Hand-over note after the visit to the university robotics laboratory

The group studies how limbless machines could inspect plant rooms. They want a snake robot that climbs an ordinary ladder by sliding its body over the rungs. It carries no payload. They would take 2 a year.

What it has to work with:
- The ladder has 19 mm rungs, 250 mm apart, on 32 mm rails set 620 mm apart.
- Their motion software passes a curve along the body. The tightest curve has a centre-line radius of 90 mm and can lie in any plane. Bends should travel along the body at 0.15 m/s.
- Joint angles go out from their desk every 20 ms on an RS-485 pair.
- The desk supply gives 24 V and 30 A, and must not be overloaded even if every drive stalls at once. Power and data reach the robot by cable.

Targets:
- Length between 2.3 and 2.9 m, so that the body can lie on three rungs at once and still be handled in their room.
- When straight, it must pass a 65 mm hole in their test wall.
- At most 6.5 kg without the cable to the desk, as one person hangs it on the ladder.
- The structure of every joint must bear 4 N m without damage.
- The cable must take a pull of 100 N where it enters the robot.
- Runs last ten minutes, indoors and dry, at up to 25 °C.
- Nothing on the outside may catch on a rung as the body slides, in any pose. That includes wiring.
- Their technician must be able to change a failed joint on the bench with hand tools and without soldering.

## Design

**What the 90 mm curve decides**

The body must bend in any plane, so it needs hinges in two directions. I could put both at one point, with two servos to a joint. The servo I have in mind is 28.5 mm wide and 34 mm high, so two abreast measure √(57² + 34²) = 66 mm across the corners. That fails the 65 mm hole before there is any skin. So I use single hinges, pitch and yaw in turn.

Hinges of the same direction are then two links apart. On a 90 mm radius each must turn 2L/90 radians. With a range of ±90° the link can be at most 70.7 mm long. The lower limit comes from the servo: 35.25 mm from its shaft to its far end, 2 mm of bracket and a 28 mm joint ball make 65 mm. I take 70 mm, which asks for 89° in the tightest curve.

Next I lay the curve out on the ladder. The head and upper arc take about 9 links, a hanging loop 9, the arc over the middle rung 6, a second loop 9 and the tail 3. That makes 36 axes. From the head's tip, 72 mm before the first axis, to the end of the tail shell, 60 mm behind the last, it is 72 + 35 × 70 + 60 = 2,582 mm.

**One servo, 36 times**

The servo is a Dynamixel XH430-V350-R: 24 V, metal gears of 353.5:1, an absolute encoder, and its driver and RS-485 inside. It gives 3.3 N m at stall and 186°/s unloaded. I allow a fifth of stall, 0.66 N m, for steady work.

A link weighs 5.4/36 = 0.15 kg. To hold k links out level takes 0.15 × 9.81 × 0.07 × k²/2 = 0.052k² N m. Three links need 0.46 N m, five need 1.3, and eight stall the servo. So the neck must rise steeply and not reach out level. With the weight on the rungs I estimate 0.4 N m at rest, up to 1.0 in the climb, and 1.6 when the rungs share badly. These need testing.

At 0.15 m/s a hinge goes from straight to 89° in about 140 mm of travel, or 95°/s. The servo still makes 186 × (1 − 1/3.3) = 130°/s at 1.0 N m, but only 96 at 1.6.

Set crosswise with its shaft on the spine, the case would stand out 35.25 mm on one side, past the hole's 32.5 mm. It therefore lies lengthwise, nose toward the tail.

A hollow idler opposite the horn lets a fork hold the joint from both sides, so the robot's whole 53 N, hung in line with the spine, puts about 27 N on each. The fork is milled from aluminium 7075-T6, 2 mm thick. No die pays for 72 a year. Only the horn's arm carries torque. At 4 N m its 18 mm width sees 4,000/(2 × 18²/6) = 37 MPa, and each of eight M2 screws takes 4,000/(8 × 8) = 63 N. The corner into the web is worse, because there the moment becomes twist: 3 × 4,000/(18 × 2²) = 167 MPa for a free strip. Sheet of 5052-H32, cut by laser and bent twice, would be cheaper, but its shear yield is only about 110. The next servo's face backs the web close to the corner, which helps by an amount I can't work out by hand. At 1.6 N m the figure is 67 MPa. Thicker sheet would take room from the wires above it. 7075-T6 has a shear yield of about 270 MPa, which clears the 167 at the same thickness, at a higher price.

**A skin that bends and keeps rungs out**

Plain tube ends would need a 45° cut on both sides of each hinge, which leaves a 56 mm opening for a 19 mm rung to drop into. A fabric sleeve would have to stretch by 28 × π/2 = 44 mm outside each 90° bend and fold up by as much inside, just where the rung presses.

I use rigid combs round a ball. A hollow knuckle of 28 mm radius sits on the servo's nose. Long teeth reach it from the head's side and short ones from the tail's. Teeth are 2 mm wide and slots 3 mm, half a pitch apart, so they pass with 0.5 mm on each side. The outside diameter is 56 mm.

Each middle link has two covers and two cheeks. A cover is an ear over one axis and the long comb of the next. A cheek holds the short comb and the room for wires. The cheeks are screwed to inserts in the covers, and a ledge in each stops on the servo's far end, so that a rung can't drag the skin aft.

All shells are filament-printed ABS. Moulds make no sense for 140 covers a year, and ABS keeps its shape beside a servo at 60 °C, where PLA softens. Teeth are printed with the layers running along them. Screws have nylon patches, since liquid thread lock cracks ABS.

**Getting 25 A past 36 hinges**

At stall the servos draw 36 × 0.7 = 25.2 A. Their own plugs bear 3 A, so power can't simply go from servo to servo. A trunk of two 2 mm² cores runs the length of the body. Nine tap boards each feed four servos through a 4 A fuse. Four draw 2.8 A; five would draw 3.5 and overload the plugs. So would a fault of 3 to 4 A, which the fuse lets pass; fuse and plugs must be matched before release. Copper alone drops about 0.55 V by the head (0.0175 × 5/2 ohm, half of it counting for a spread load). With connectors I expect about 1 V.

The idler has an 8 mm bore, but a trunk plug is 10.2 mm wide. A trunk led through it would have to be finished in place. I lay all the wires flat over the fork's hubs instead, under the ears, where they bend and don't twist. The trunk's flexing length is 39 mm and the bus's 34 mm, of which 3 and 4 mm are slack.

The lead leaves along the spine at the tail. A hexagonal copper ferrule on it bears on a shoulder in the tail shells: 100 N on about 38 mm² is 2.6 MPa. A rubber relief guards the bend.

**Building and mending it**

Cable sets are made up with their plugs and boards on the bench. Each fork is screwed to its servo, the last one to the tail, and slid over the horn and idler ahead. Then come its screws, the wires, the covers and last the cheeks. Three lengths are built this way, then screwed and plugged together. To change a servo, the technician opens its link and the next, cuts any trunk ties, pulls the plugs, unscrews any tap board, lifts the wires aside and unscrews both axes, then the fork from the servo.

**Check against the brief**

- Number: 2 a year suits printing and milled forks. Met.
- Climbing this ladder: to be tested.
- 90 mm curve: met, 89° of 90°.
- Bends at 0.15 m/s: to be tested. There is no margin at 1.6 N m. From one tight bend straight into its opposite, a hinge would need 2 × 95 = 190°/s, more than the unloaded 186. The laboratory must say whether its curves do this; if so, it takes a faster servo.
- Angles every 20 ms: met. One packet for 36 servos has 194 bytes, 1.9 ms at 1 Mbit/s.
- Supply: met, 25.2 A of 30 with all stalled.
- Length: met, 2.58 m, or 2.60 m with the rubber relief, between 2.3 and 2.9.
- 65 mm hole: met, 56 mm.
- Mass: met, 5.4 kg of 6.5.
- 4 N m at each joint: to be tested. By the sum above, the fork's corner sees 167 of the 270 MPa it can bear. The milled corner and the inserts that hold the last fork to the tail are to be tested. Whether the servo's gears bear 4 N m, above their 3.3 at stall, must be asked of its maker.
- 100 N on the cable: the shoulder is strong enough, at 2.6 MPa of the 30 or so that printed ABS bears; the crimp's grip is to be tested.
- Ten-minute runs: to be tested. At 0.66 N m I estimate 18 K of warming, to 43 °C in a room at 25. A joint held at 1.6 N m would come near 60 °C, where the desk should bring the robot down. That could cut a run short, so each joint's torque over a whole climb has to be worked out first.
- Nothing to catch: missed. The robot's own wires lie under the skin, but the lead has an in-line connector some 330 mm from the tail, which can catch on a rung. The lead must run unbroken to below the lowest rung, even from the top of the climb, and its voltage drop be worked out. Both depend on the height of their ladder, which the note doesn't give. With all drives stalled, each metre of 2 mm² cores drops 0.0175 × 25.2 = 0.44 V. The skin's slide over the rungs is to be tested.
- Joint change without soldering: met, as all screws take hexagon keys and the wires unplug.

One weak spot I accept, as runs are indoors and dry: the skin isn't sealed, and its slots let in grains of up to 3 mm. The whole robot on one outer tooth would load it to an estimated 31 MPa, close to what printed ABS bears. That stays open: a jolt could break it, so it needs a thicker root or a tougher plastic.

Another I don't accept: there are no brakes, so without power only gear friction holds the pose, and 5.4 kg may fall on someone. So posts and a chain go with each robot, and nobody steps inside them during a climb. The desk stands outside too. They stand off from the ladder by its height plus half the body: even if a rung turns the whole fall sideways, the body's middle lands no farther out than the height it fell. For the 1.9 m ladder in the model that makes 1.9 + 1.3 = 3.2 m.

The model that follows leaves out the posts and chain, which stand apart from the robot. It doesn't yet have the new lead, the matched fuses and plugs or the stronger teeth, which hold up its release.

design.py (build123d, millimetres) builds the pieces and their assembly, and ends with product, the parts list, where each made piece names the folder of its shop programs. Its other words: bodies: what moves as one, the first standing still; joins: how the copies of a body hold; joints: a tree, each at 0 in the pose drawn; cables: drawn only; order: each copy with the way it comes from, and how far; show: about six seconds of the product at work; stands: false if it is held, hung or bolted down; mounted: what a wall, door or bench holds; yearly: how many are made in a year; spec: the ratings, loads, sizes and flows of such a product; drives: what moves each axis. Part 1 of 2:

FILE: design.py
"""Ladder-climbing snake robot: 36 bus servos, pitch and yaw in turn, in a smooth skin of printed comb shells."""

import math
from itertools import pairwise

from build123d import *


# A link's frame: its origin is on the axis nearer the head, z is that axis, and x runs toward the tail.
# Link 0 is the head, link 36 the tail. Link n carries the fork of axis n and the servo of axis n + 1.
AXES = 36
LINK = 70
BODY_R = 28
SWING = 90
WALL = 2
RIB = 1.6
GAP = 0.5  # between shells that pass each other
FIT = 0.2  # between a shell and what it lies on
LEAD_IN = 0.3
FAR = 200  # length of a cut that goes through everything

BENDS = (-22, -82, -4, 25, 49, -59, -36, 32, 53, 9, 21, -37, -84, -29, 84, 24, -60, 65,
         43, -71, -20, 33, 65, -27, 59, -49, 9, 84, -27, -84, 8, 47, 85, -54, -42, 32)
RESTING = 19
RESTING_AT, RESTING_TURN = (-139, -1, 1289.5), (-25, 23, -22)
ROOT = 14

# Climbing: the neck rises and hooks over the next rung, while the body slides after it over the two lower rungs and draws the tail up.
CLIMB = (
    (-28, -69, 35, 23, 27, -44, -40, 47, 47, -7, 32, -32, -77, -19, 84, 29, -47, 76,
     42, -58, -17, 51, 52, -29, 45, -48, 0, 79, -31, -70, 8, 57, 62, -60, -56, 36),
    (-34, -37, 71, 11, -1, -22, -41, 46, 36, -25, 36, -26, -73, -9, 81, 30, -55, 69,
     45, -49, -22, 61, 54, -26, 26, -44, -12, 76, -35, -67, 14, 64, 43, -64, -62, 48),
    (-34, -4, 64, -3, -12, -7, -25, 38, 27, -28, 21, -23, -68, 0, 70, 28, -66, 43,
     57, -48, -29, 63, 63, -15, 8, -35, -21, 72, -40, -71, 22, 66, 30, -63, -67, 61),
    (-39, 22, 65, -11, -17, -16, -10, 37, 17, -24, 5, -22, -65, 3, 64, 38, -76, 22,
     58, -47, -34, 58, 77, -8, -3, -25, -24, 63, -45, -67, 28, 66, 17, -71, -69, 63),
    (-54, 43, 75, -25, -12, -18, -8, 35, 7, -21, 2, -13, -65, 10, 52, 40, -79, 7,
     61, -41, -34, 59, 81, -11, -14, -24, -27, 59, -45, -68, 26, 62, 9, -73, -73, 65),
)

# Screws and inserts. Every screw is locked by a nylon patch, since liquid thread lock cracks ABS.
M2, M25 = 2, 2.5
PITCH = {M2: 0.4, M25: 0.45}
CLEAR = {M2: 2.4, M25: 2.9}
M2_SINK = 4.6
CAP_HEAD = (3.8, 2, 1.5)  # ISO 4762 M2: diameter, height, key
CAP_SCREWS = {"Shell screw": 5, "Tail screw": 16, "Clamp screw": 12}
FLAT_HEAD = {M2: (4.5, 1.3), M25: (5.6, 1.5)}  # ISO 10642: diameter, key
FLAT_SCREWS = {"Horn screw": (M2, 4), "Idler screw": (M2, 4), "Web screw": (M25, 5), "Tray screw": (M25, 5)}
BUTTON_SCREW, BUTTON_HEAD = (M25, 6), (4.7, 1.4, 1.5, 1)  # ISO 7380; the last is the dome
INSERTS = {"Shell insert": M2, "Tail insert": M2, "Web insert": M25}
INSERT_L, INSERT_HOLE_L = 4, 5  # heat-set
INSERT_WALL = 0.5  # the size of the hole; the knurl, 0.4 larger across, is melted into its wall and is left off

# Servo: Dynamixel X430 case, horn and idler
SERVO_L, SERVO_W, SERVO_H = 46.5, 28.5, 34
SERVO_NOSE = 11.25
SERVO_TAIL = SERVO_L - SERVO_NOSE
SERVO_CORNER = 2
STALL_TORQUE, SPEED = 3.3, 186  # N m, degrees a second
RATED_TORQUE = round(STALL_TORQUE / 5, 2)  # what its maker allows for steady work
PROOF_TORQUE = 4
VOLTS, STALL_AMPS, IDLE_AMPS = 24, 0.7, 0.036
TAP_DEPTH, SIDE_TAP_DEPTH = 4, 3
END_HOLES = (16, 12)  # across, along the shaft
SIDE_HOLES, SIDE_HOLES_AT = (24, 12), -16
FACE_HOLES, FACE_HOLES_AT = 22, -32
HORN_D, HORN_T, HORN_PCD, HORN_HOLES = 20.5, 3.5, 16, 8
HORN_TAP_DEPTH = 2  # no screw may reach deeper
HORN_SPAN = 38  # over horn and idler
SHAFT_D, SHAFT_L = 8, 8
IDLER_STUB_D, IDLER_BORE = 10, 8
BEARING_PLAY = 0.04
PLUG_L, PLUG_W, PLUG_H = 12, 3.8, 6.5  # JST EHR-4
PLUG_KEY, PLUG_PLAY = 1, 0.1  # the cut corner, and the room in the socket
PINS, PIN_PITCH, PIN_L = 4, 2.5, 5
PIN_D, CONTACT_D = 0.64, 0.6
PLUG_SECTION = ((-PLUG_L / 2, -PLUG_W / 2), (PLUG_L / 2, -PLUG_W / 2), (PLUG_L / 2, PLUG_W / 2),
                (PLUG_KEY - PLUG_L / 2, PLUG_W / 2), (-PLUG_L / 2, PLUG_W / 2 - PLUG_KEY))
SOCKET_X, SOCKET_Y = -24, 9
SERVO_END = LINK - SERVO_TAIL  # the far end, in the link's frame

FORK_T, FORK_CORNER_R = 2, 2
FORK_W, FORK_WAIST = 22, 18  # across hubs and web, and across arms and corners
WEB_SHOULDER = (13, 15)  # where the web narrows to the arms
HUB_SHOULDER = (10, 12)  # where the horn's hub narrows to its arm; the ear's pads bear on these shoulders
FORK_PLAY = 0.3  # the fork slides on with this clearance; then its screws draw the idler, which floats on its stub, out to the arm
FORK_BEVEL, FORK_BEVEL_ANGLE = 0.4, 20  # leads the arms' tips over horn and idler
HORN_ARM = HORN_SPAN / 2 + FORK_T  # the arms' outer faces
IDLER_ARM = HORN_ARM + FORK_PLAY

# Combs
SLOT, TOOTH = 3, 2
COMB_PITCH = SLOT + TOOTH
ROOT_R = 1
LONG_SLOTS = (31, 30, 28)  # roots from the axis, from the middle pair outward
SHORT_SLOTS = (28.5, 28.5, 27.5, 25)  # the same, from the middle slot outward
KNUCKLE_FROM = LINK - 9
RAMP_FROM = LINK - 16  # the long teeth sink into the knuckle
BAR, BAR_TOP = (LINK - 18, LINK - 15), 21  # crosses under the long teeth
BAR_SILL, LUG_L, TOOTH_PLAY = 17.5, 2, 0.15  # each long tooth stands in a notch of the bar, and its tip between two lugs
TIPS_AT, TIPS_R, TIPS_RAMP = 15, 26, 5  # the short teeth
TIP_TAPER, TIP_TAPER_L, TOOTH_EDGE = 0.5, 2.5, 0.4  # lead the short teeth in between the long ones

# Comb cover and cheek
EAR_R, EAR_TIP_R, EAR_TAPER = 14, 12.8, 10
EAR_UNDER = 18
EAR_ROOF = 24  # the ear's front is open up to its roof, over the hub and the wires
TIP_ROOF, TIP_ROOF_AT = 24.9, -10  # ahead of the pads the roof rises, so that it stays off the wires when a rung bends the tip
PAD_PLAY = 0.1  # until an ear that a rung presses bears on the horn's shoulders, or with its pads' higher step on the idler's arm
PADS_FROM, PADS_Y, PADS_R = 4, (9, 5), 5  # the wires swing between the pads, which flare toward the axis
EAR_EDGE, EAR_EDGE_R = 2.8, 11
WIRE_WAY = (17, SERVO_END + FIT)  # where the wires leave the ear
CHEEK_END = LINK - EAR_R - GAP
CHEEK_W = 47.8
WINDOW_W = 20
CHEEK_ROOM = ((30.6, 5), (29.2, 11), (26.6, 18.2), (21.5, 18.2), (18.5, 24))  # its edge behind the comb
STOP_L, STOP_Z = 4.5, 10.5  # a ledge before the servo's far end, so that the rungs can't drag the skin aft onto the wires
SHELL_SCREW_X, SHELL_SCREW_Z = 38.5, 18
KEY, KEY_H, KEY_TOP = (40.5, 42), 1, 21  # a rib on each side of a cover, in a groove of the cheek

# Head
HEAD_TIP = LINK - 72
HEAD_R, HEAD_TAPER = 26.5, 12
HEAD_SEAM = HEAD_TIP + HEAD_R
CAP_SHOULDER = 6
NECK_R, NECK_BEAD, NECK_END = 22.8, 2.5, 30.5  # the cap's groove and bead

# Tail
TAIL_L, TAIL_TAPER = 60, 30
TAIL_EAR_END = 43
TAIL_DUCT_W, TAIL_DUCT = 6, ((45, 3.5), (42, 5), (40.5, 9), (40, EAR_UNDER))  # from the lead to each ear
TAIL_EAR_SCREW = (39, 9.5)
TAIL_SCREW, CLAMP_SCREW = (38.5, 18, 13), (54.5, 8.5, 8)  # the last is the height of the head's seat
LEAD_D = 6
FERRULE, FERRULE_AF = (45, 50.5), 9  # crimped on the lead's sheath and its aramid braid
RELIEF_FROM, RELIEF_D, RELIEF_L = 52, 8, 22
CLAMP_BORE = 7.5  # squeezes the relief's wall by a quarter onto the lead
RELIEF_COLLAR_D, RELIEF_COLLAR = 10, (54, 56)

# Tap board: one for every four servos. Its sizes count from the middle between the two holes in the servo's face
GROUP, FUSE_AMPS = 4, 4
BOARD_L, BOARD_W, BOARD_T, BOARD_CORNER = 16.4, 28.5, 1, 1.5
BOARD_EDGE = 3.4  # from the mounting hole to the near edge
BOARD_MID = BOARD_L / 2 - BOARD_EDGE
BOARD_HOLE, PEG_D, PEG_AT = 2.7, 2, (-0.5, -1.5)
TRUNK_PADS = {"plus": (9.5, -1.5), "minus": (5, 1.5)}  # staggered, so that the bared lengths don't lie side by side
TRAY_L, TRAY_H, TRAY_FLOOR = 18.4, 2.5, 1
TRAY_POCKET = ((2.5, 12), (-3.2, 3.2))  # under the trunk's pads
GUIDE_L, GUIDE_GAP, GUIDE_TOP = 1.8, 5.2, 6.25  # two posts, which keep the flexing away from the solder
FEED_AT, FEED_PITCH = (2.5, -8.4), 2  # Molex Pico-Lock 2.0, two poles
FEED_SOCKET, FEED_PLUG = (7.6, 8, 2), (6, 6, 1.6)
FEED_PLUG_OUT = 1

# Trunk connector: AMASS XT30U, in the link ahead of each board
XT_W, XT_H, XT_KEY = 10.2, 5.2, 1.5
XT_WALL, XT_NOSE, XT_PIN_D, XT_PITCH = 0.6, 5.5, 2, 5
XT_PLUG, XT_SOCKET_END = (-6.8, 5), 12.8  # with their sleeved solder cups
BOOT_L, BOOT_DROP = 3.2, 1.75  # the plug's wires leave sideways, from a potted boot
CRADLE_FLOOR = 2.25

# Tail lead and its in-line connector
LEAD_DROP = (-12, 0, -330)  # from the bend relief to the connector
LEAD_PULL = 100  # N
COUPLING_D, COUPLING_HALF = 21, 45
COUPLING_NECK_D, COUPLING_CONE = 17, (29, 35)
GRIPS, GRIPS_AT, GRIP_PITCH, GRIP_W = 3, 9, 5, 2
SADDLE, SADDLE_AT = (26, 8, 6), 41  # the cable clamp
SLEEVE_D, SLEEVE_END_D, SLEEVE_L = 10, 8, 60

# Wires: flexible cores of 0.05 mm strands in 0.25 mm of FEP
TRUNK_D, BUS_D = 2.4, 1.3  # 2 and 0.35 mm2
TRUNK, BUS = ("plus", "minus"), ("ground", "supply", "data plus", "data minus")  # side by side, the bus in the order of its pins
FEED, DATA = BUS[:2], BUS[2:]
LANE_GAP = 0.1
TRUNK_Z, BUS_Z = 22.3, -22.1  # the trunk crosses each axis over the horn, the bus over the idler
TRUNK_FREE, BUS_FREE = 18, 15  # the length that flexes, on each side of an axis
TRUNK_SLACK, BUS_SLACK = 3, 4  # cut so much longer than the straight way over an axis; it lies in a bow under the ear
BEND = 3.1  # least radius of a wire that lies still, in diameters
TIE_W, TIE_T = 2, 0.3
SOLDER_T = 0.15

RAIL_D, RAIL_SPAN, RAIL_L = 32, 620, 1900
RUNG_D, RUNG_RISE, RUNGS = 19, 250, 7
TUBE_WALL = 1.2
RUNG_HEIGHTS = [RUNG_RISE * (k + 1) for k in range(RUNGS)]

ON_BASE = (Align.CENTER, Align.CENTER, Align.MIN)
UNDER_TOP = (Align.CENTER, Align.CENTER, Align.MAX)
SIDES = (1, -1)


def block(x, y, z, mode=Mode.SUBTRACT):
    """A box between two values of each coordinate."""
    with Locations(tuple(sum(span) / 2 for span in (x, y, z))):
        Box(*(abs(b - a) for a, b in (x, y, z)), mode=mode)


def about(half):
    return -half, half


def barrel(radius, start, end):
    """A cylinder on the spine."""
    return Solid.make_cylinder(radius, end - start, Plane.YZ.offset(start))


def both_sides(half):
    """An outline from its points on one side of the spine."""
    return [*half, *((x, -y) for x, y in reversed(half))]


def skin_section(front):
    """Half a link's section, from the given points at its front to the ramp that sinks into the knuckle."""
    on_knuckle = math.sqrt(BODY_R**2 - (LINK - KNUCKLE_FROM) ** 2)
    with BuildSketch(Plane.XY) as section:
        Polygon(*front, (RAMP_FROM, BODY_R), (KNUCKLE_FROM - FIT, on_knuckle), (KNUCKLE_FROM - FIT, 0), align=None)
    return section.sketch


def facing(at, along):
    """The place of a screw, insert or hole, and the direction of its axis."""
    return Plane(at, z_dir=along).location


def cut_insert_holes(places, thread_d):
    with Locations(*places):
        CounterSinkHole(thread_d / 2 + INSERT_WALL, thread_d / 2 + INSERT_WALL + LEAD_IN, INSERT_HOLE_L, 90)


def cut_countersinks(places, thread_d, depth):
    with Locations(*places):
        CounterSinkHole(CLEAR[thread_d] / 2, FLAT_HEAD[thread_d][0] / 2, depth, 90)


def cut_screw_seats(places):
    """Clearance and a sunk seat for M2 screws whose heads bear at the places."""
    with Locations(*places):
        Cylinder(CLEAR[M2] / 2, BODY_R, align=UNDER_TOP, mode=Mode.SUBTRACT)
        Cylinder(M2_SINK / 2, BODY_R, align=ON_BASE, mode=Mode.SUBTRACT)


def pair(x, y, z):
    return [Pos(x, side * y, z) for side in SIDES]


COVER_INSERTS = [facing((SHELL_SCREW_X, side * EAR_R, SHELL_SCREW_Z), (0, side, 0)) for side in SIDES]
CHEEK_SCREWS = [facing((SHELL_SCREW_X, EAR_R + WALL, side * SHELL_SCREW_Z), (0, 1, 0)) for side in SIDES]
WEB_INSERTS = [facing((SERVO_END, side * END_HOLES[1] / 2, END_HOLES[0] / 2), (-1, 0, 0)) for side in SIDES]
EAR_INSERTS, EAR_SCREWS = pair(*TAIL_EAR_SCREW, EAR_UNDER), pair(*TAIL_EAR_SCREW, EAR_UNDER + WALL)
PARTING_INSERTS = [facing((x, side * y, 0), (0, 0, -1)) for x, y, _ in (TAIL_SCREW, CLAMP_SCREW) for side in SIDES]
TIPS = [(TIPS_AT, 0), (TIPS_AT, TIPS_R), (TIPS_AT + TIPS_RAMP, BODY_R)]
EAR_FRONT = [(-EAR_R - GAP, 0), (-EAR_R - GAP, BODY_R)]
HEAD_FRONT = [(HEAD_SEAM, 0), (HEAD_SEAM, HEAD_R), (HEAD_SEAM + HEAD_TAPER, BODY_R)]


def cut_short_comb():
    """The socket for the knuckle ahead, the flared slots for its teeth, and the mitred corners."""
    Sphere(BODY_R + GAP, rotation=(0, 90, 0), mode=Mode.SUBTRACT)
    outer, mouth = len(SHORT_SLOTS) - 1, SLOT / 2 + TIP_TAPER
    for k in range(-outer, outer + 1):
        with BuildSketch(Plane((0, 0, k * COMB_PITCH), x_dir=(1, 0, 0), z_dir=(0, -1, 0))) as slot:
            Polygon(*both_sides([(0, mouth), (TIPS_AT, mouth), (TIPS_AT + TIP_TAPER_L, SLOT / 2), (SHORT_SLOTS[abs(k)], SLOT / 2)]), align=None)
            fillet(slot.vertices().group_by(Axis.X)[-1], ROOT_R)
        extrude(slot.sketch, amount=FAR, both=True, mode=Mode.SUBTRACT)
    for side in SIDES:
        with BuildSketch(Plane.XY.offset(side * outer * COMB_PITCH)) as mitre:
            Polygon(*both_sides([(0, FAR), (GAP + FAR, FAR), (GAP + WALL, WALL)]), align=None)
        extrude(mitre.sketch, amount=BODY_R, dir=(0, 0, side), mode=Mode.SUBTRACT)


def ear_outline(end):
    """An ear and the strip behind it, seen along its axis."""
    with BuildSketch() as outline:
        Polygon(*both_sides([(EAR_TIP_R - EAR_R, EAR_TIP_R), (EAR_TAPER, EAR_R), (end, EAR_R)]), align=None)
        with Locations((EAR_TIP_R - EAR_R, 0)):
            Circle(EAR_TIP_R)
    return outline.sketch


def arm_outline(play=0):
    """An arm of the fork, seen along its axis."""
    with BuildSketch() as outline:
        Rectangle(SERVO_END + play, FORK_WAIST + 2 * play, align=(Align.MIN, Align.CENTER))
        Circle(FORK_W / 2 + play)
    return outline.sketch


def shoulder_outline(play=0):
    """The shoulders behind the horn's hub, seen along its axis."""
    with BuildSketch() as outline:
        full, waist = FORK_W / 2 + play, FORK_WAIST / 2 + play
        Polygon(*both_sides([(HUB_SHOULDER[1] + play, waist), (HUB_SHOULDER[0] + play, full), (0, full)]), align=None)
    return outline.sketch


def cut_ear(way_w):
    """The rounded edge of an ear, its stepped pocket for either arm of the fork, the room in which the wires swing, and their way aft."""
    with BuildSketch(Plane.YZ) as edge:
        with BuildLine():
            arc = RadiusArc((EAR_R + FIT, BODY_R - EAR_EDGE), (EAR_R / 2, BODY_R + FIT), -EAR_EDGE_R)
            Polyline(arc @ 1, (EAR_R + FIT, BODY_R + FIT), arc @ 0)
        make_face()
    revolve(edge.sketch, Axis.Z, 180, mode=Mode.SUBTRACT)
    extrude(arm_outline(FIT), amount=IDLER_ARM + PAD_PLAY, mode=Mode.SUBTRACT)
    extrude(shoulder_outline(FIT), amount=HORN_ARM + PAD_PLAY, mode=Mode.SUBTRACT)
    with BuildSketch() as swing:
        Polygon(*both_sides([(-BODY_R, BODY_R), (PADS_FROM, BODY_R), (PADS_FROM, PADS_Y[0]), (WIRE_WAY[0], PADS_Y[1])]), align=None)
        fillet(swing.vertices().group_by(Axis.X)[1].sort_by(Axis.Y)[1:3], PADS_R)
    extrude(swing.sketch, amount=EAR_ROOF, dir=(0, 0, 1), mode=Mode.SUBTRACT)
    with BuildSketch(Plane.XZ) as rise:
        Polygon((-BODY_R, EAR_ROOF), (PADS_FROM, EAR_ROOF), (TIP_ROOF_AT, TIP_ROOF), (-BODY_R, TIP_ROOF), align=None)
    extrude(rise.sketch, amount=BODY_R, both=True, mode=Mode.SUBTRACT)
    with BuildPart(mode=Mode.PRIVATE) as way_aft:
        block(WIRE_WAY, about(way_w / 2), (0, EAR_ROOF), Mode.ADD)
        add(barrel(BODY_R - WALL, 0, LINK), mode=Mode.INTERSECT)
    add(way_aft.part, mode=Mode.SUBTRACT)


def cut_neck():
    """The flange at the head's seam, which grips the cap's groove."""
    add(barrel(NECK_R + FIT, HEAD_SEAM, NECK_END), mode=Mode.SUBTRACT)
    add(barrel(HEAD_R - WALL, HEAD_SEAM + WALL, HEAD_SEAM + WALL + NECK_BEAD + 2 * FIT), mode=Mode.SUBTRACT)


def make_comb_cover(head=False):
    """A strip of the skin: the ear over one axis, then the long comb of the next."""
    (bar_from, bar_to), foot = BAR, SERVO_W / 2 + FIT + RIB + FIT
    with BuildPart() as cover:
        revolve(skin_section(HEAD_FRONT if head else EAR_FRONT), Axis.X)
        extrude(ear_outline(LINK), amount=FAR, dir=(0, 0, 1), mode=Mode.INTERSECT)
        with BuildSketch(Plane.XZ):  # the underside: beside the fork, on the servo, and hooked over the knuckle's bar and foot
            Polygon((-FAR, 0), (-FAR, EAR_UNDER), (NECK_END, EAR_UNDER), (NECK_END, SERVO_W / 2), (bar_from - FIT, SERVO_W / 2),
                    (bar_from - FIT, BAR_SILL + FIT), (bar_to + FIT, BAR_SILL + FIT), (bar_to + FIT, foot), (LINK, foot), (LINK, 0), align=None)
        extrude(amount=BODY_R, both=True, mode=Mode.SUBTRACT)
        if head:
            cut_neck()
        else:
            cut_ear(way_w=2 * BODY_R)
        with BuildSketch():  # the slots; the outer ones are open to the cheeks
            for k, root in enumerate(LONG_SLOTS, 1):
                width = SLOT if k < len(LONG_SLOTS) else 2 * SLOT
                with Locations(*[(LINK - root, y) for y in about(k * COMB_PITCH - COMB_PITCH + TOOTH / 2 + width / 2)]):
                    RectangleRounded(root, width, ROOT_R, align=(Align.MIN, Align.CENTER))
        extrude(amount=FAR, mode=Mode.SUBTRACT)
        tips = [edge for edge in cover.edges() if edge.center().X > bar_to + 2 * FIT and edge.bounding_box().size.X > TOOTH]
        chamfer(tips, TOOTH_EDGE)
        with BuildSketch(Plane.XY.offset(SERVO_W / 2)):  # the keys
            for side in SIDES:
                Polygon((KEY[0], side * EAR_R), (KEY[0] + LEAD_IN, side * (EAR_R + KEY_H)), (KEY[1] - LEAD_IN, side * (EAR_R + KEY_H)), (KEY[1], side * EAR_R), align=None)
        extrude(amount=KEY_TOP - SERVO_W / 2, dir=(0, 0, 1))
        cut_insert_holes(COVER_INSERTS, M2)
    return cover.part


def make_knuckle():
    """A hollow slice of a ball on the servo's nose. Each of its two feet has a row of lugs and a notched bar, which hold the long teeth."""
    beside, nose = SERVO_W / 2 + FIT, SERVO_NOSE + FIT
    front, (bar_from, bar_to) = KNUCKLE_FROM - LINK, (x - LINK for x in BAR)
    with BuildPart() as knuckle:
        Sphere(BODY_R)
        with BuildSketch(Plane.XY):  # seen along the axis
            Polygon(*both_sides([(FAR, FAR), (front - LUG_L, FAR), (front - LUG_L, beside + RIB), (bar_to, beside + RIB), (bar_to, BAR_TOP), (bar_from, BAR_TOP),
                                 (bar_from, beside + LEAD_IN), (bar_from + LEAD_IN, beside), (nose, beside)]), align=None)
        extrude(amount=SERVO_H / 2, both=True, mode=Mode.INTERSECT)
        for side in SIDES:  # the feet lie between the cheeks
            block((-FAR, front), about(FAR), (side * (EAR_R - FIT), side * FAR))
        for k in range(1 - len(LONG_SLOTS), len(LONG_SLOTS)):  # a notch for each tooth
            notch = [k * COMB_PITCH + z for z in about(TOOTH / 2 + TOOTH_PLAY)]
            for side in SIDES:
                block((-FAR, bar_to), (side * BAR_SILL, side * FAR), notch)
                block((bar_to, front), (side * (beside + RIB), side * FAR), notch)
        with BuildPart(mode=Mode.SUBTRACT):
            Sphere(BODY_R - WALL)
            block((front + RIB, FAR), about(FAR), about(SERVO_H / 2 - RIB), Mode.INTERSECT)
    return knuckle.part


def make_cheek(head=False):
    """The skin between two comb covers: a short comb ahead, a vault for wires, plugs and board, and the outer teeth of the long combs."""
    beside, behind = SERVO_W / 2 + FIT, SERVO_END - FIT
    with BuildPart() as cheek:
        revolve(skin_section(HEAD_FRONT if head else TIPS), Axis.X)
        block(about(FAR), (EAR_R, FAR), about(CHEEK_W / 2), Mode.INTERSECT)
        with BuildSketch(Plane.XZ.offset(-EAR_R - TOOTH)):  # room for the next link's ear and corners
            Polygon(*both_sides([(CHEEK_END, EAR_R), (CHEEK_END - EAR_R, BODY_R), (LINK, BODY_R)]), align=None)
        extrude(amount=-BODY_R, mode=Mode.SUBTRACT)
        with BuildSketch(Plane.YZ.offset(behind)):  # it straddles the servo
            Polygon(*both_sides([(EAR_R, beside + GAP), (EAR_R + GAP, beside), (SERVO_H / 2, beside)]), align=None)
        extrude(amount=LINK, dir=(1, 0, 0), mode=Mode.SUBTRACT)
        with BuildPart(mode=Mode.SUBTRACT):  # the vault
            ahead = [(NECK_END, beside)] if head else [*CHEEK_ROOM, (CHEEK_ROOM[-1][0], BODY_R), (behind, BODY_R), (behind, beside)]
            with BuildSketch(Plane.XZ):
                Polygon(*both_sides([*ahead, (CHEEK_END - WALL, beside)]), align=None)
            extrude(amount=-BODY_R)
            add(barrel(BODY_R - WALL, 0, LINK), mode=Mode.INTERSECT)
            block((behind - STOP_L, behind), (0, SERVO_H / 2), (STOP_Z, FAR))  # leaves the stop, in the corner that no wire passes
        with BuildSketch():  # the stop's lead-in
            Polygon((behind - GAP, EAR_R), (behind, EAR_R), (behind, EAR_R + GAP), align=None)
        extrude(amount=beside + GAP, both=True, mode=Mode.SUBTRACT)
        block((CHEEK_END - WALL, LINK), (0, EAR_ROOF - FIT), about(WINDOW_W / 2))
        block((KEY[0] - FIT, KEY[1] + FIT), (0, EAR_R + KEY_H + FIT), about(KEY_TOP + FIT))
        if head:
            cut_neck()
        else:
            cut_short_comb()
        cut_screw_seats(CHEEK_SCREWS)
    return cheek.part


def make_head_cover():
    return make_comb_cover(head=True)


def make_head_cheek():
    return make_cheek(head=True)


def make_head_cap():
    """A dome with a grooved neck."""
    bead_from = HEAD_SEAM + WALL + FIT
    bead_to, bead_r, bore = bead_from + NECK_BEAD, HEAD_R - WALL - FIT, NECK_R - WALL
    with BuildPart() as cap:
        with BuildSketch(Plane.XY):
            with BuildLine():
                neck = Polyline((HEAD_SEAM, HEAD_R), (HEAD_SEAM, NECK_R), (bead_from, NECK_R), (bead_from, bead_r), (bead_to - LEAD_IN, bead_r),
                                (bead_to, bead_r - LEAD_IN), (bead_to, bore), (HEAD_SEAM - WALL, bore),
                                (HEAD_SEAM - CAP_SHOULDER, math.sqrt((HEAD_R - WALL) ** 2 - CAP_SHOULDER**2)))
                RadiusArc(neck @ 1, (HEAD_TIP + WALL, 0), WALL - HEAD_R)
                Line((HEAD_TIP + WALL, 0), (HEAD_TIP, 0))
                RadiusArc((HEAD_TIP, 0), neck @ 0, HEAD_R)
            make_face()
        revolve(axis=Axis.X)
    return cap.part


def tail_outline(front):
    """Half the tail's section, from the points ahead of the taper round the blunt tip."""
    with BuildSketch(Plane.XY) as outline:
        with Locations((TAIL_TAPER, 0)):
            Ellipse(TAIL_L - TAIL_TAPER, BODY_R)
            Rectangle(FAR, FAR, align=(Align.MIN, Align.MIN), mode=Mode.INTERSECT)
        Polygon(*front, (TAIL_TAPER, BODY_R), (TAIL_TAPER, 0), align=None)
    return outline.sketch


def make_tail_shell(upper):
    """Half of the tail: short combs, a bulkhead for the fork, an open duct for the lead's cores, and seats for its ferrule and bend relief."""
    with BuildPart() as shell:
        revolve(tail_outline(TIPS), Axis.X)
        block(about(FAR), about(FAR), (-FAR, 0))
        block((0, SERVO_END), about(EAR_R + FIT), (0, FAR))
        block((0, TAIL_EAR_END + FIT), about(EAR_R + FIT), (EAR_UNDER, FAR))
        cut_short_comb()
        with BuildSketch(Plane.XZ):
            Polygon(*both_sides([*TAIL_DUCT, (SERVO_END, EAR_UNDER)]), align=None)
        extrude(amount=TAIL_DUCT_W / 2, both=True, mode=Mode.SUBTRACT)
        with BuildSketch(Plane.YZ.offset(FERRULE[0] - FIT)):
            RegularPolygon(FERRULE_AF / 2 + FIT, 6, major_radius=False)
        extrude(amount=FERRULE[1] - FERRULE[0] + FIT, mode=Mode.SUBTRACT)
        add(barrel(LEAD_D / 2 + FIT, FERRULE[1], FAR), mode=Mode.SUBTRACT)
        add(barrel(CLAMP_BORE / 2, RELIEF_FROM, FAR), mode=Mode.SUBTRACT)
        add(barrel(RELIEF_COLLAR_D / 2 + FIT, RELIEF_COLLAR[0], RELIEF_COLLAR[1] + FIT), mode=Mode.SUBTRACT)
        cut_insert_holes(WEB_INSERTS, M25)
        cut_insert_holes(EAR_INSERTS, M2)
        if upper:
            cut_screw_seats(pair(*TAIL_SCREW) + pair(*CLAMP_SCREW))
            with Locations(*pair(*CLAMP_SCREW)):  # these seats run out aft, where their rims would be too thin to print
                Box(BODY_R, M2_SINK, BODY_R, align=(Align.MIN, Align.CENTER, Align.MIN), mode=Mode.SUBTRACT)
        else:
            cut_insert_holes(PARTING_INSERTS, M2)
    return shell.part


def make_upper_tail_shell():
    return make_tail_shell(upper=True)


def make_lower_tail_shell():
    return make_tail_shell(upper=False)


def make_tail_ear():
    """Covers the last axis."""
    with BuildPart() as ear:
        revolve(tail_outline(EAR_FRONT), Axis.X)
        extrude(ear_outline(TAIL_EAR_END), amount=FAR, dir=(0, 0, 1), mode=Mode.INTERSECT)
        block(about(FAR), about(FAR), (0, EAR_UNDER))
        cut_ear(way_w=FORK_W)
        with BuildSketch(Plane.XZ):  # the wires go down into the tail here
            Polygon((SERVO_END, 0), (SERVO_END, EAR_ROOF), TAIL_DUCT[-1], (TAIL_DUCT[-1][0], 0), align=None)
        extrude(amount=TAIL_DUCT_W / 2, both=True, mode=Mode.SUBTRACT)
        cut_screw_seats(EAR_SCREWS)
    return ear.part


# The servo's tapped holes: where each begins, the way in, and the depth
CASE_TAPS = [*(((-SERVO_TAIL, y, z), (1, 0, 0), TAP_DEPTH) for y in about(END_HOLES[0] / 2) for z in about(END_HOLES[1] / 2)),
             *(((SIDE_HOLES_AT + x, side * SERVO_W / 2, z), (0, -side, 0), SIDE_TAP_DEPTH)
               for side in SIDES for x in about(SIDE_HOLES[0] / 2) for z in about(SIDE_HOLES[1] / 2)),
             *(((FACE_HOLES_AT, y, SERVO_H / 2), (0, 0, -1), TAP_DEPTH) for y in about(FACE_HOLES / 2))]
HORN_TAPS = [(HORN_PCD / 2 * math.cos(a), HORN_PCD / 2 * math.sin(a)) for a in (math.tau * k / HORN_HOLES for k in range(HORN_HOLES))]
HORN_FACE = HORN_SPAN / 2
HORN_BACK = HORN_FACE - HORN_T

# The fork's screws. Their cones centre it on the tapped holes, and their flush heads let the wires sweep over the hubs.
HORN_SCREWS = [Pos(x, y, HORN_ARM) for x, y in HORN_TAPS]
IDLER_SCREWS = [facing((x, y, -IDLER_ARM), (0, 0, -1)) for x, y in HORN_TAPS[1::2]]
WEB_SCREWS = [facing((SERVO_END - FORK_T, y, z), (-1, 0, 0)) for y in about(END_HOLES[1] / 2) for z in about(END_HOLES[0] / 2)]


def make_fork():
    """A milled U: its arms lie on horn and idler, its web on the far end of the next servo."""
    with BuildPart() as fork:
        with BuildSketch(Plane.XZ):
            for inset, mode in ((0, Mode.ADD), (FORK_T, Mode.SUBTRACT)):
                with Locations((SERVO_END - inset, -FORK_PLAY / 2)):
                    RectangleRounded(FAR, HORN_ARM + IDLER_ARM - 2 * inset, FORK_CORNER_R + FORK_T - inset, align=(Align.MAX, Align.CENTER), mode=mode)
        extrude(amount=FORK_W, both=True)
        with BuildPart(mode=Mode.INTERSECT):  # the arms, the horn's shoulders, and the wider web
            extrude(arm_outline(), amount=FAR, both=True)
            extrude(shoulder_outline(), amount=FAR)
            with BuildSketch(Plane.YZ.offset(SERVO_END)):
                Rectangle(FORK_W, 2 * WEB_SHOULDER[1])
                chamfer(vertices(), WEB_SHOULDER[1] - WEB_SHOULDER[0])
            extrude(amount=-FORK_T)
        with BuildSketch(Plane.XZ):
            tip, run = -FORK_W / 2, FORK_BEVEL / math.tan(math.radians(FORK_BEVEL_ANGLE))
            horn, idler = HORN_ARM - FORK_T, FORK_T - IDLER_ARM
            Polygon((tip, idler - FORK_BEVEL), (tip + run, idler), (tip + run, horn), (tip, horn + FORK_BEVEL), align=None)
        extrude(amount=FORK_W, both=True, mode=Mode.SUBTRACT)
        cut_countersinks(HORN_SCREWS + IDLER_SCREWS, M2, FORK_T)
        cut_countersinks(WEB_SCREWS, M25, FORK_T)
    return fork.part


def make_tap_board():
    """Takes 24 V from the trunk, and gives it through a fuse to the feed socket."""
    with BuildPart() as board:
        with BuildSketch():
            with Locations((BOARD_MID, 0)):
                RectangleRounded(BOARD_L, BOARD_W, BOARD_CORNER)
            with Locations((0, FACE_HOLES / 2)):
                Circle(BOARD_HOLE / 2, mode=Mode.SUBTRACT)
            with Locations(PEG_AT):
                Circle((PEG_D + FIT) / 2, mode=Mode.SUBTRACT)
        extrude(amount=BOARD_T)
    return board.part


def tray_blank():
    """A plate on the servo's face, with two posts at its aft end that guide the trunk."""
    end = TRAY_L - BOARD_EDGE
    with BuildPart() as tray:
        block((-BOARD_EDGE, end), about(BOARD_W / 2), (0, TRAY_H), Mode.ADD)
        fillet(tray.edges().filter_by(Axis.Z).group_by(Axis.X)[-1], BOARD_CORNER)
        with BuildSketch(Plane.XY.offset(TRAY_H)):
            with Locations(*[(end - GUIDE_L / 2, y) for y in about(GUIDE_GAP / 2 + WALL)]):
                SlotOverall(2 * WALL, GUIDE_L, rotation=90)
        extrude(amount=GUIDE_TOP - TRAY_H)
    return tray.part


def make_board_tray():
    """Keeps a tap board off the servo's metal case. One screw lies flush under the board, the other holds both, and a peg keeps the board square."""
    with BuildPart() as tray:
        add(tray_blank())
        block(*TRAY_POCKET, (TRAY_FLOOR, TRAY_H))
        with Locations((*PEG_AT, TRAY_H)):
            Cylinder(PEG_D / 2, BOARD_T, align=ON_BASE)
        chamfer(tray.edges().filter_by_position(Axis.Z, TRAY_H + BOARD_T - FIT, TRAY_H + BOARD_T + FIT).filter_by(GeomType.CIRCLE), LEAD_IN)
        with Locations((0, FACE_HOLES / 2, TRAY_H)):
            Hole(CLEAR[M25] / 2)
        cut_countersinks([Pos(0, -FACE_HOLES / 2, TRAY_H)], M25, TRAY_H)
    return tray.part


def make_plug_cradle():
    """Holds a trunk connector between two walls, its front edge and its posts; the cheek keeps it down."""
    with BuildPart() as cradle:
        add(tray_blank())
        block((XT_PLUG[1], XT_SOCKET_END), about(XT_W / 2 + FIT + RIB), (TRAY_H, GUIDE_TOP), Mode.ADD)
        with BuildSketch(Plane.YZ.offset(-BOARD_EDGE)):
            half = [(XT_W / 2 + FIT, CRADLE_FLOOR), (XT_W / 2 + FIT, GUIDE_TOP - GAP), (XT_W / 2 + FIT + GAP, GUIDE_TOP)]
            Polygon(*half, *((-y, z) for y, z in reversed(half)), align=None)
        extrude(amount=BOARD_EDGE + XT_SOCKET_END + FIT, mode=Mode.SUBTRACT)
        cut_countersinks(pair(0, FACE_HOLES / 2, TRAY_H), M25, TRAY_H)
    return cradle.part


def xt_section(at, inset=0):
    """The XT30's section, which two cut corners key."""
    with BuildSketch(Plane.YZ.offset(at)) as section:
        with Locations((0, XT_H / 2)):
            Rectangle(XT_W - 2 * inset, XT_H - 2 * inset)
        chamfer(section.vertices().group_by(Axis.X)[-1], XT_KEY - inset / 2)
    return section.sketch


def xt_pins(at):
    return [facing((at, y, XT_H / 2), (1, 0, 0)) for y in about(XT_PITCH / 2)]


def make_trunk_plug():
    """XT30U-M: a shroud round two split pins, and a boot from which the wires leave sideways."""
    start, end = XT_PLUG
    with BuildPart() as plug:
        extrude(xt_section(start + BOOT_L), amount=end - start - BOOT_L)
        block((start, start + BOOT_L), about(XT_W / 2), (-BOOT_DROP, XT_H), Mode.ADD)
        extrude(xt_section(end, XT_WALL), amount=-XT_NOSE, mode=Mode.SUBTRACT)
        with Locations(*xt_pins(end - XT_NOSE)):
            Cylinder((XT_PIN_D + BEARING_PLAY) / 2, XT_NOSE - GAP, align=ON_BASE)
    return plug.part


def make_trunk_socket():
    """XT30U-F, on the live side."""
    start = XT_PLUG[1]
    with BuildPart() as socket:
        extrude(xt_section(start), amount=XT_SOCKET_END - start)
        extrude(xt_section(start, XT_WALL + PLUG_PLAY), amount=FIT - XT_NOSE)
        with Locations(*xt_pins(start - XT_NOSE)):
            Cylinder(XT_PIN_D / 2, XT_NOSE, align=ON_BASE, mode=Mode.SUBTRACT)
    return socket.part


def feed_plug_body(grow):
    """The feed plug's housing, keyed by two cut corners; the socket's mouth is at x = 0."""
    length, width, height = FEED_PLUG
    with BuildPart() as housing:
        with BuildSketch(Plane.YZ.offset(-FEED_PLUG_OUT)) as section:
            with Locations((0, FEED_SOCKET[2] / 2)):
                Rectangle(width + grow, height + grow)
            chamfer(section.vertices().group_by(Axis.Y)[0], GAP)
        extrude(amount=length)
    return housing.part


def make_feed_plug():
    return feed_plug_body(BEARING_PLAY)


def make_feed_socket():
    with BuildPart() as socket:
        Box(*FEED_SOCKET, align=(Align.MIN, Align.CENTER, Align.MIN))
        add(feed_plug_body(0), mode=Mode.SUBTRACT)
    return socket.part


def make_servo_case():
    """The shaft is z, with the horn at +z. Motor, gears, encoder and controller are inside."""
    well = HORN_BACK - FIT
    with BuildPart() as case:
        with BuildSketch():
            with Locations((SERVO_NOSE - SERVO_L / 2, 0)):
                RectangleRounded(SERVO_L, SERVO_W, SERVO_CORNER)
        extrude(amount=SERVO_H / 2, both=True)
        for side in SIDES:  # wells for horn and idler
            with Locations((0, 0, side * SERVO_H / 2)):
                Cylinder(HORN_D / 2 + LEAD_IN, SERVO_H - 2 * well, mode=Mode.SUBTRACT)
        with Locations((0, 0, well)):
            Hole((SHAFT_D + BEARING_PLAY) / 2, SHAFT_L)
        with Locations((0, 0, LEAD_IN - HORN_FACE)):  # the hollow stub that the idler runs on
            Cylinder((IDLER_STUB_D - BEARING_PLAY) / 2, HORN_T, align=ON_BASE)
            Cylinder(IDLER_BORE / 2, HORN_T, align=ON_BASE, mode=Mode.SUBTRACT)
        for y in about(SOCKET_Y):  # JST B4B-EH sockets
            with BuildSketch(Plane.XY.offset(-SERVO_H / 2)):
                with Locations((SOCKET_X, y)):
                    Polygon(*PLUG_SECTION, align=None)
                offset(amount=PLUG_PLAY, kind=Kind.INTERSECTION)
            extrude(amount=PLUG_H, mode=Mode.SUBTRACT)
            with Locations((SOCKET_X, y, PLUG_H - SERVO_H / 2)):
                with GridLocations(PIN_PITCH, 0, PINS, 1):
                    Cylinder(PIN_D / 2, PIN_L, align=UNDER_TOP)
        for at, along, depth in CASE_TAPS:
            with Locations(facing(at, along)):
                Cylinder(M25 / 2, depth, align=ON_BASE, mode=Mode.SUBTRACT)
    return case.part


def horn_disc():
    """Horn and idler: a disc with eight M2 holes, its outer face toward +z."""
    with BuildPart() as disc:
        with Locations((0, 0, HORN_BACK)):
            Cylinder(HORN_D / 2, HORN_T, align=ON_BASE)
        chamfer(disc.edges().sort_by(Axis.Z)[-1], LEAD_IN)
        with Locations(*[(x, y, HORN_FACE) for x, y in HORN_TAPS]):
            Hole(M2 / 2)
    return disc.part


def make_servo_horn():
    """The output shaft, with the horn on its spline."""
    with BuildPart() as horn:
        add(horn_disc())
        with Locations((0, 0, HORN_BACK - SHAFT_L)):
            Cylinder(SHAFT_D / 2, SHAFT_L, align=ON_BASE)
    return horn.part


def make_idler():
    with BuildPart() as idler:
        add(horn_disc())
        Hole(IDLER_STUB_D / 2, FAR)
    return idler.part


def make_bus_plug():
    """JST EHR-4: its contacts grip the socket's pins, and its wires leave at z = 0."""
    with BuildPart() as plug:
        with BuildSketch():
            Polygon(*PLUG_SECTION, align=None)
        extrude(amount=PLUG_H)
        with Locations((0, 0, PLUG_H)):
            with GridLocations(PIN_PITCH, 0, PINS, 1):
                Hole(CONTACT_D / 2, PIN_L + GAP)
    return plug.part


def make_trunk_tie():
    """Lacing tape that binds the trunk to the fork's arm, so that its slack can't wander along the body."""
    with BuildPart() as tie:
        with BuildSketch(Plane.YZ.offset(TRUNK_FREE)):
            half = [(FORK_WAIST / 2, HORN_ARM - FORK_T), (FORK_WAIST / 2, HORN_ARM), (TRUNK_D + LANE_GAP, TRUNK_Z + TRUNK_D / 2)]
            bundle = Polygon(*half, *((-y, z) for y, z in reversed(half)), align=None)
            offset(amount=TIE_T)
            add(bundle, mode=Mode.SUBTRACT)
        extrude(amount=TIE_W)
    return tie.part


def make_lead_ferrule():
    """A copper sleeve, crimped to a hexagon. It takes the lead's pull to a shoulder in the tail, and its twist to the flats."""
    with BuildPart() as ferrule:
        with BuildSketch(Plane.YZ.offset(FERRULE[0])):
            RegularPolygon(FERRULE_AF / 2, 6, major_radius=False)
            Circle(LEAD_D / 2, mode=Mode.SUBTRACT)
        extrude(amount=FERRULE[1] - FERRULE[0])
    return ferrule.part


def make_bend_relief():
    with BuildPart() as relief:
        with BuildSketch(Plane.XY):
            (a, b), r, start = RELIEF_COLLAR, RELIEF_D / 2, RELIEF_FROM
            Polygon((start, LEAD_D / 2), (start, r), (a, r), (a, RELIEF_COLLAR_D / 2), (b, RELIEF_COLLAR_D / 2), (b, r), (TAIL_L, r),
                    (start + RELIEF_L, LEAD_D / 2 + GAP), (start + RELIEF_L, LEAD_D / 2), align=None)
        revolve(axis=Axis.X)
    return relief.part


def make_coupling_half():
    """Half of the in-line connector, from its mating face up: grip rings, shell, cable clamp and rubber sleeve."""
    r, neck, top = COUPLING_D / 2, COUPLING_NECK_D / 2, COUPLING_HALF
    with BuildPart() as half:
        with BuildSketch(Plane.XZ):
            Polygon((0, 0), (r, 0), (r, COUPLING_CONE[0]), (neck, COUPLING_CONE[1]), (neck, top), (SLEEVE_D / 2, top),
                    (SLEEVE_END_D / 2, top + SLEEVE_L), (LEAD_D / 2, top + SLEEVE_L), (LEAD_D / 2, top), (0, top), align=None)
            with Locations((r, GRIPS_AT)):
                with GridLocations(0, GRIP_PITCH, 1, GRIPS):
                    Rectangle(GRIP_W, GRIP_W, mode=Mode.SUBTRACT)
        revolve(axis=Axis.Z)
        with Locations((0, 0, SADDLE_AT)):
            Box(*SADDLE)
    return half.part


def make_screw(d, length, head_d, head_h, key, dome=0):
    """A hexagon socket screw; the face that bears is at z = 0."""
    with BuildPart() as screw:
        Cylinder(head_d / 2, head_h, align=ON_BASE)
        if dome:
            chamfer(screw.edges().sort_by(Axis.Z)[-1], dome)
        with BuildSketch(Plane.XY.offset(head_h)):
            RegularPolygon(key / 2, 6, major_radius=False)
        extrude(amount=-head_h / 2, mode=Mode.SUBTRACT)
        Cylinder(d / 2, length, align=UNDER_TOP)
    return screw.part


def make_cap_screw(length):
    return make_screw(M2, length, *CAP_HEAD)


def make_flat_screw(d, length):
    """A countersunk screw; its top is at z = 0."""
    head_d, key = FLAT_HEAD[d]
    with BuildPart() as screw:
        Cone(d / 2, head_d / 2, (head_d - d) / 2, align=UNDER_TOP)
        Cylinder(d / 2, length, align=UNDER_TOP)
        with BuildSketch():
            RegularPolygon(key / 2, 6, major_radius=False)
        extrude(amount=-(head_d - d) / 3, mode=Mode.SUBTRACT)
    return screw.part


def make_insert(d):
    with BuildPart() as insert:
        Cylinder(d / 2 + INSERT_WALL, INSERT_L, align=UNDER_TOP)
        Hole(d / 2)
    return insert.part


def make_ladder_rail():
    """A tube with a hole for each rung toward +x."""
    with BuildPart() as rail:
        with BuildSketch():
            Circle(RAIL_D / 2)
            Circle(RAIL_D / 2 - TUBE_WALL, mode=Mode.SUBTRACT)
        extrude(amount=RAIL_L)
        with Locations(*[facing((0, 0, z), (1, 0, 0)) for z in RUNG_HEIGHTS]):
            Cylinder(RUNG_D / 2, RAIL_D, align=ON_BASE, mode=Mode.SUBTRACT)
    return rail.part


def make_ladder_rung():
    with BuildPart() as rung:
        with BuildSketch(Plane.YZ):
            Circle(RUNG_D / 2)
            Circle(RUNG_D / 2 - TUBE_WALL, mode=Mode.SUBTRACT)
        extrude(amount=RAIL_SPAN / 2, both=True)
    return rung.part


# Where everything sits

TO_SERVO = Pos(LINK, 0, 0) * Rot(90, 0, 0)  # from a link to its servo
OVER = Rot(180, 0, 0)  # to the opposite side of the spine
HERE = Location()


def link_frames():
    frames = {RESTING: Pos(RESTING_AT) * Rot(*RESTING_TURN)}
    for n in range(RESTING + 1, AXES + 1):
        frames[n] = frames[n - 1] * TO_SERVO * Rot(0, 0, BENDS[n - 1])
    for n in range(RESTING, 0, -1):
        frames[n - 1] = frames[n] * (TO_SERVO * Rot(0, 0, BENDS[n - 1])).inverse()
    return frames


FRAMES = link_frames()
HEAD, TAIL = [0], [AXES]
MIDDLE = range(1, AXES)
WITH_SERVO, WITH_FORK = range(AXES), range(1, AXES + 1)
WITH_BOARD, WITH_CRADLE = range(0, AXES, GROUP), range(GROUP - 1, AXES, GROUP)
WITH_TIE = [n for n in WITH_FORK if n - 1 not in (*WITH_BOARD, *WITH_CRADLE)]  # behind a board or a connector the trunk must slide


def opposite(places):
    return [*places, *(OVER * place for place in places)]


TRAY_SEAT = TO_SERVO * Pos(FACE_HOLES_AT, 0, SERVO_H / 2)
BOARD_SEAT, XT_SEAT = TRAY_SEAT * Pos(0, 0, TRAY_H), TRAY_SEAT * Pos(0, 0, CRADLE_FLOOR)
FEED_SEAT = BOARD_SEAT * Pos(FEED_AT[0] - FEED_SOCKET[0] / 2, FEED_AT[1], BOARD_T)
TRAY_SCREWS = [TRAY_SEAT * Pos(0, y, TRAY_H) for y in about(FACE_HOLES / 2)]
FRONT_SOCKET, REAR_SOCKET = (TO_SERVO * Pos(SOCKET_X, y, -SERVO_H / 2) for y in about(SOCKET_Y))

# piece: [(links, its places in each of them), ...]
SEATS = {
    "Servo case": [(WITH_SERVO, [TO_SERVO])],
    "Servo horn": [(WITH_FORK, [HERE])],
    "Idler": [(WITH_FORK, [OVER * Pos(0, 0, FORK_PLAY)])],
    "Fork": [(WITH_FORK, [HERE])],
    "Horn screw": [(WITH_FORK, HORN_SCREWS)],
    "Idler screw": [(WITH_FORK, IDLER_SCREWS)],
    "Web screw": [(WITH_FORK, WEB_SCREWS)],
    "Knuckle": [(WITH_SERVO, [TO_SERVO])],
    "Comb cover": [(MIDDLE, opposite([HERE]))],
    "Cheek": [(MIDDLE, opposite([HERE]))],
    "Shell screw": [(WITH_SERVO, opposite(CHEEK_SCREWS)), (TAIL, opposite(EAR_SCREWS))],
    "Shell insert": [(WITH_SERVO, opposite(COVER_INSERTS)), (TAIL, opposite(EAR_INSERTS))],
    "Bus plug": [(HEAD, [REAR_SOCKET]), (MIDDLE, [FRONT_SOCKET, REAR_SOCKET])],
    "Terminator": [(HEAD, [FRONT_SOCKET])],
    "Trunk tie": [(WITH_TIE, [HERE])],
    "Tap board": [(WITH_BOARD, [BOARD_SEAT])],
    "Feed socket": [(WITH_BOARD, [FEED_SEAT])],
    "Feed plug": [(WITH_BOARD, [FEED_SEAT])],
    "Board tray": [(WITH_BOARD, [TRAY_SEAT])],
    "Board screw": [(WITH_BOARD, [TRAY_SCREWS[1] * Pos(0, 0, BOARD_T)])],
    "Plug cradle": [(WITH_CRADLE, [TRAY_SEAT])],
    "Tray screw": [(WITH_BOARD, TRAY_SCREWS[:1]), (WITH_CRADLE, TRAY_SCREWS)],
    "Trunk plug": [(WITH_CRADLE, [XT_SEAT])],
    "Trunk socket": [(WITH_CRADLE, [XT_SEAT])],
    "Head cover": [(HEAD, opposite([HERE]))],
    "Head cheek": [(HEAD, opposite([HERE]))],
    "Head cap": [(HEAD, [HERE])],
    "Upper tail shell": [(TAIL, [OVER])],
    "Lower tail shell": [(TAIL, [HERE])],
    "Tail ear": [(TAIL, opposite([HERE]))],
    "Tail screw": [(TAIL, [OVER * place for place in pair(*TAIL_SCREW)])],
    "Clamp screw": [(TAIL, [OVER * place for place in pair(*CLAMP_SCREW)])],
    "Tail insert": [(TAIL, PARTING_INSERTS)],
    "Web insert": [(TAIL, opposite(WEB_INSERTS))],
    "Lead ferrule": [(TAIL, [HERE])],
    "Bend relief": [(TAIL, [HERE])],
}


def seats(piece):
    return [(n, place) for links, places in SEATS[piece] for n in links for place in places]


def fitted(piece, shape):
    return [shape.moved(FRAMES[n] * place) for n, place in seats(piece)]


def named(piece, link):
    """The copies of a piece in one link."""
    return [f"{piece}-{k}" for k, (n, _) in enumerate(seats(piece), 1) if n == link]


def point(link, at):
    return list((FRAMES[link] * Pos(at)).position)


def way(link, along):
    return list(Vector(point(link, along)) - FRAMES[link].position)


def body(link):
    return {0: "head", AXES: "tail"}.get(link, f"link {link}")


def axis(n):
    return f"{'pitch' if n % 2 else 'yaw'} {n}"


LEAD_FROM = point(AXES, (RELIEF_FROM + RELIEF_L, 0, 0))
COUPLING_AT = Vector(LEAD_FROM) + LEAD_DROP - (0, 0, COUPLING_HALF)

if __name__ == "__main__":
    plug, coupling_half, rail, rung = make_bus_plug(), make_coupling_half(), make_ladder_rail(), make_ladder_rung()
    assembly = Compound(children=[
        *fitted("Servo case", make_servo_case()),  # Servo case
        *fitted("Servo horn", make_servo_horn()),  # Servo horn
        *fitted("Idler", make_idler()),  # Idler
        *fitted("Fork", make_fork()),  # Fork
        *fitted("Horn screw", make_flat_screw(*FLAT_SCREWS["Horn screw"])),  # Horn screw
        *fitted("Idler screw", make_flat_screw(*FLAT_SCREWS["Idler screw"])),  # Idler screw
        *fitted("Web screw", make_flat_screw(*FLAT_SCREWS["Web screw"])),  # Web screw
        *fitted("Knuckle", make_knuckle()),  # Knuckle
        *fitted("Comb cover", make_comb_cover()),  # Comb cover
        *fitted("Cheek", make_cheek()),  # Cheek
        *fitted("Shell screw", make_cap_screw(CAP_SCREWS["Shell screw"])),  # Shell screw
        *fitted("Shell insert", make_insert(INSERTS["Shell insert"])),  # Shell insert
        *fitted("Bus plug", plug),  # Bus plug
        *fitted("Terminator", plug),  # Terminator
        *fitted("Trunk tie", make_trunk_tie()),  # Trunk tie
        *fitted("Tap board", make_tap_board()),  # Tap board
        *fitted("Feed socket", make_feed_socket()),  # Feed socket
        *fitted("Feed plug", make_feed_plug()),  # Feed plug
        *fitted("Board tray", make_board_tray()),  # Board tray
        *fitted("Board screw", make_screw(*BUTTON_SCREW, *BUTTON_HEAD)),  # Board screw
        *fitted("Plug cradle", make_plug_cradle()),  # Plug cradle
        *fitted("Tray screw", make_flat_screw(*FLAT_SCREWS["Tray screw"])),  # Tray screw
        *fitted("Trunk plug", make_trunk_plug()),  # Trunk plug
        *fitted("Trunk socket", make_trunk_socket()),  # Trunk socket
        *fitted("Head cover", make_head_cover()),  # Head cover
        *fitted("Head cheek", make_head_cheek()),  # Head cheek
        *fitted("Head cap", make_head_cap()),  # Head cap
        *fitted("Upper tail shell", make_upper_tail_shell()),  # Upper tail shell
        *fitted("Lower tail shell", make_lower_tail_shell()),  # Lower tail shell
        *fitted("Tail ear", make_tail_ear()),  # Tail ear
        *fitted("Tail screw", make_cap_screw(CAP_SCREWS["Tail screw"])),  # Tail screw
        *fitted("Clamp screw", make_cap_screw(CAP_SCREWS["Clamp screw"])),  # Clamp screw
        *fitted("Tail insert", make_insert(INSERTS["Tail insert"])),  # Tail insert
        *fitted("Web insert", make_insert(INSERTS["Web insert"])),  # Web insert
        *fitted("Lead ferrule", make_lead_ferrule()),  # Lead ferrule
        *fitted("Bend relief", make_bend_relief()),  # Bend relief
        Pos(COUPLING_AT) * coupling_half,  # Lead plug-1
        Pos(COUPLING_AT) * OVER * coupling_half,  # Tether socket-1
        *[Rot(0, 0, turn) * Pos(-RAIL_SPAN / 2, 0, 0) * rail for turn in (0, 180)],  # Ladder rail
        *[Pos(0, 0, z) * rung for z in RUNG_HEIGHTS],  # Ladder rung
    ])


# Wiring. Each way is a row of corners in a link's frame, from the head's end to the tail's.
# No wire passes through a closed hole: each is made up with its plugs on the bench, laid in from outside, and covered by ears and cheeks.
# The wires cross an axis flat over the fork's hubs, where they are bent and not twisted.
# At 90 degrees the inner core's radius is 9 mm in the trunk and 6 mm in the bus, which strains a strand by 0.4% at most.
# The outer core's way is then 2 and 3.3 mm longer than the middle's, which the slack covers.
# The cores slide freely under the ear, and even out their lengths in their bend round the fork's corner, or down the tail's duct.
# One such bend lies between any two holds: a jumper is held by its two plugs, the trunk by its connectors, solder pads and ties.

COLOURS = {"plus": "red plastic", "minus": "black plastic", "ground": "black plastic", "supply": "red plastic",
           "data plus": "yellow plastic", "data minus": "white plastic"}
CORE_D = {**dict.fromkeys(TRUNK, TRUNK_D), **dict.fromkeys(BUS, BUS_D)}
LANE = {core: (k - (len(cores) - 1) / 2) * (CORE_D[core] + LANE_GAP) for cores in (TRUNK, BUS) for k, core in enumerate(cores)}
PIN_X = {core: LINK + SOCKET_X + (k - (PINS - 1) / 2) * PIN_PITCH for k, core in enumerate(BUS)}
TRUNK_Y = -(SERVO_H / 2 + TRAY_H + BOARD_T + TRUNK_D / 2 + SOLDER_T)  # it lies on the board's pads

PAST_SERVO = {"plus": [(26.5, LANE["plus"], TRUNK_Z), (28.5, -10, 22.5), (30.6, -21.5, 13.5), (33.3, TRUNK_Y, LANE["plus"])],
              "minus": [(30, LANE["minus"], TRUNK_Z), (33, -11, 22.5), (33.1, -22, 12.5), (35.8, TRUNK_Y, LANE["minus"])]}
TO_TRUNK_PLUG = {"plus": [(25, LANE["plus"], TRUNK_Z), (29.5, -11, 23), (29, -15.5, 15.5), (32.8, -19.1, 11.5), (32.8, -19.1, XT_W / 2)],
                 "minus": [(25.5, LANE["minus"], TRUNK_Z), (33, -9.5, 22.5), (33, -19, 16), (32.8, -21.9, 11), (32.8, -21.9, XT_W / 2)]}
TO_FRONT_PLUG = {"ground": [(27, LANE["ground"], BUS_Z), (33, 9.5, -23), (33.5, 17.5, -14.5), (35.5, 21, -10.5)],
                 "supply": [(26, LANE["supply"], BUS_Z), (31.5, 10, -22.5), (32.5, 19, -15), (33.5, 21.5, -9.5), (40.5, 21.5, -7.5)],
                 "data plus": [(24.5, LANE["data plus"], BUS_Z), (30, 10, -23.5), (31, 19, -14.5), (32.5, 22.5, -7), (42.5, 22.5, -6.5)],
                 "data minus": [(23.5, LANE["data minus"], BUS_Z), (28.5, 10.5, -23.5), (29, 18.5, -15), (32, 21.5, -5), (45.5, 22.5, -5)]}
FROM_BOARD = {"ground": [(31, -21.5, -9.4), (32, 21, -9.4)], "supply": [(31, -21.5, -7.4), (31.5, 20.5, -7.4), (40, 21.5, -7.5)]}
OVER_PIN = {"ground": 21.5, "supply": 20.5, "data plus": 21, "data minus": 21}  # where a core turns down into the front plug
TAIL_DROP, IN_SHEATH = 37.7, {"plus": (-1.25, 0.25), "minus": (1.25, 0.25), "data plus": (-0.7, -1.6), "data minus": (0.7, -1.6)}


def flexing(core):
    """How far from an axis a core begins to flex, and how high it crosses it."""
    return (TRUNK_FREE, TRUNK_Z) if core in TRUNK else (BUS_FREE, BUS_Z)


def into_front_plug(core):
    return [(PIN_X[core], y, -SOCKET_Y) for y in (OVER_PIN[core], SERVO_H / 2)]


def from_rear_plug(core):
    x = PIN_X[core]
    return [(x, SERVO_H / 2, SOCKET_Y), (x, -BUS_Z, SOCKET_Y), (x + BUS_D, -BUS_Z, LANE[core])]


def from_feed_plug(core):
    y = (FEED.index(core) - 0.5) * FEED_PITCH
    return [tuple((FEED_SEAT * Pos(-FEED_PLUG_OUT, y, FEED_SOCKET[2] / 2)).position), *FROM_BOARD[core]]


def on_pad(core):
    return LINK + FACE_HOLES_AT + TRUNK_PADS[core][0], TRUNK_Y, LANE[core]


def from_trunk_socket(core):
    return [(LINK + FACE_HOLES_AT + XT_SOCKET_END, TRUNK_Y, LANE[core])]


def into_lead(core):
    return [(TAIL_DROP, LANE[core], flexing(core)[1]), (TAIL_DROP, *IN_SHEATH[core]), (FERRULE[0] + FIT, *IN_SHEATH[core])]


def mark(link, at, along):
    return [body(link), [round(v, 2) for v in point(link, at)], [round(v, 3) for v in way(link, along)]]


def laid(link, corners, d):
    """A wire's points and directions: straight between its corners, and round them in arcs."""
    corners = [Vector(c) for c in corners]
    legs = [(b - a).normalized() for a, b in pairwise(corners)]
    marks = [(corners[0], legs[0])]
    for corner, (a, b) in zip(corners[1:], pairwise(legs)):
        half = math.radians(a.get_angle(b)) / 2
        reach, bulge = BEND * d * math.tan(half), BEND * d * (1 / math.cos(half) - 1)
        marks += [(corner - a * reach, a), (corner + (b - a).normalized() * bulge, (a + b).normalized()), (corner + b * reach, b)]
    kept = marks[:1]
    for at, along in marks[1:]:
        if min((at - kept[-1][0]).length, (at - corners[-1]).length) > d / 2:
            kept.append((at, along))
    return [mark(link, *place) for place in (*kept, (corners[-1], legs[-1]))]
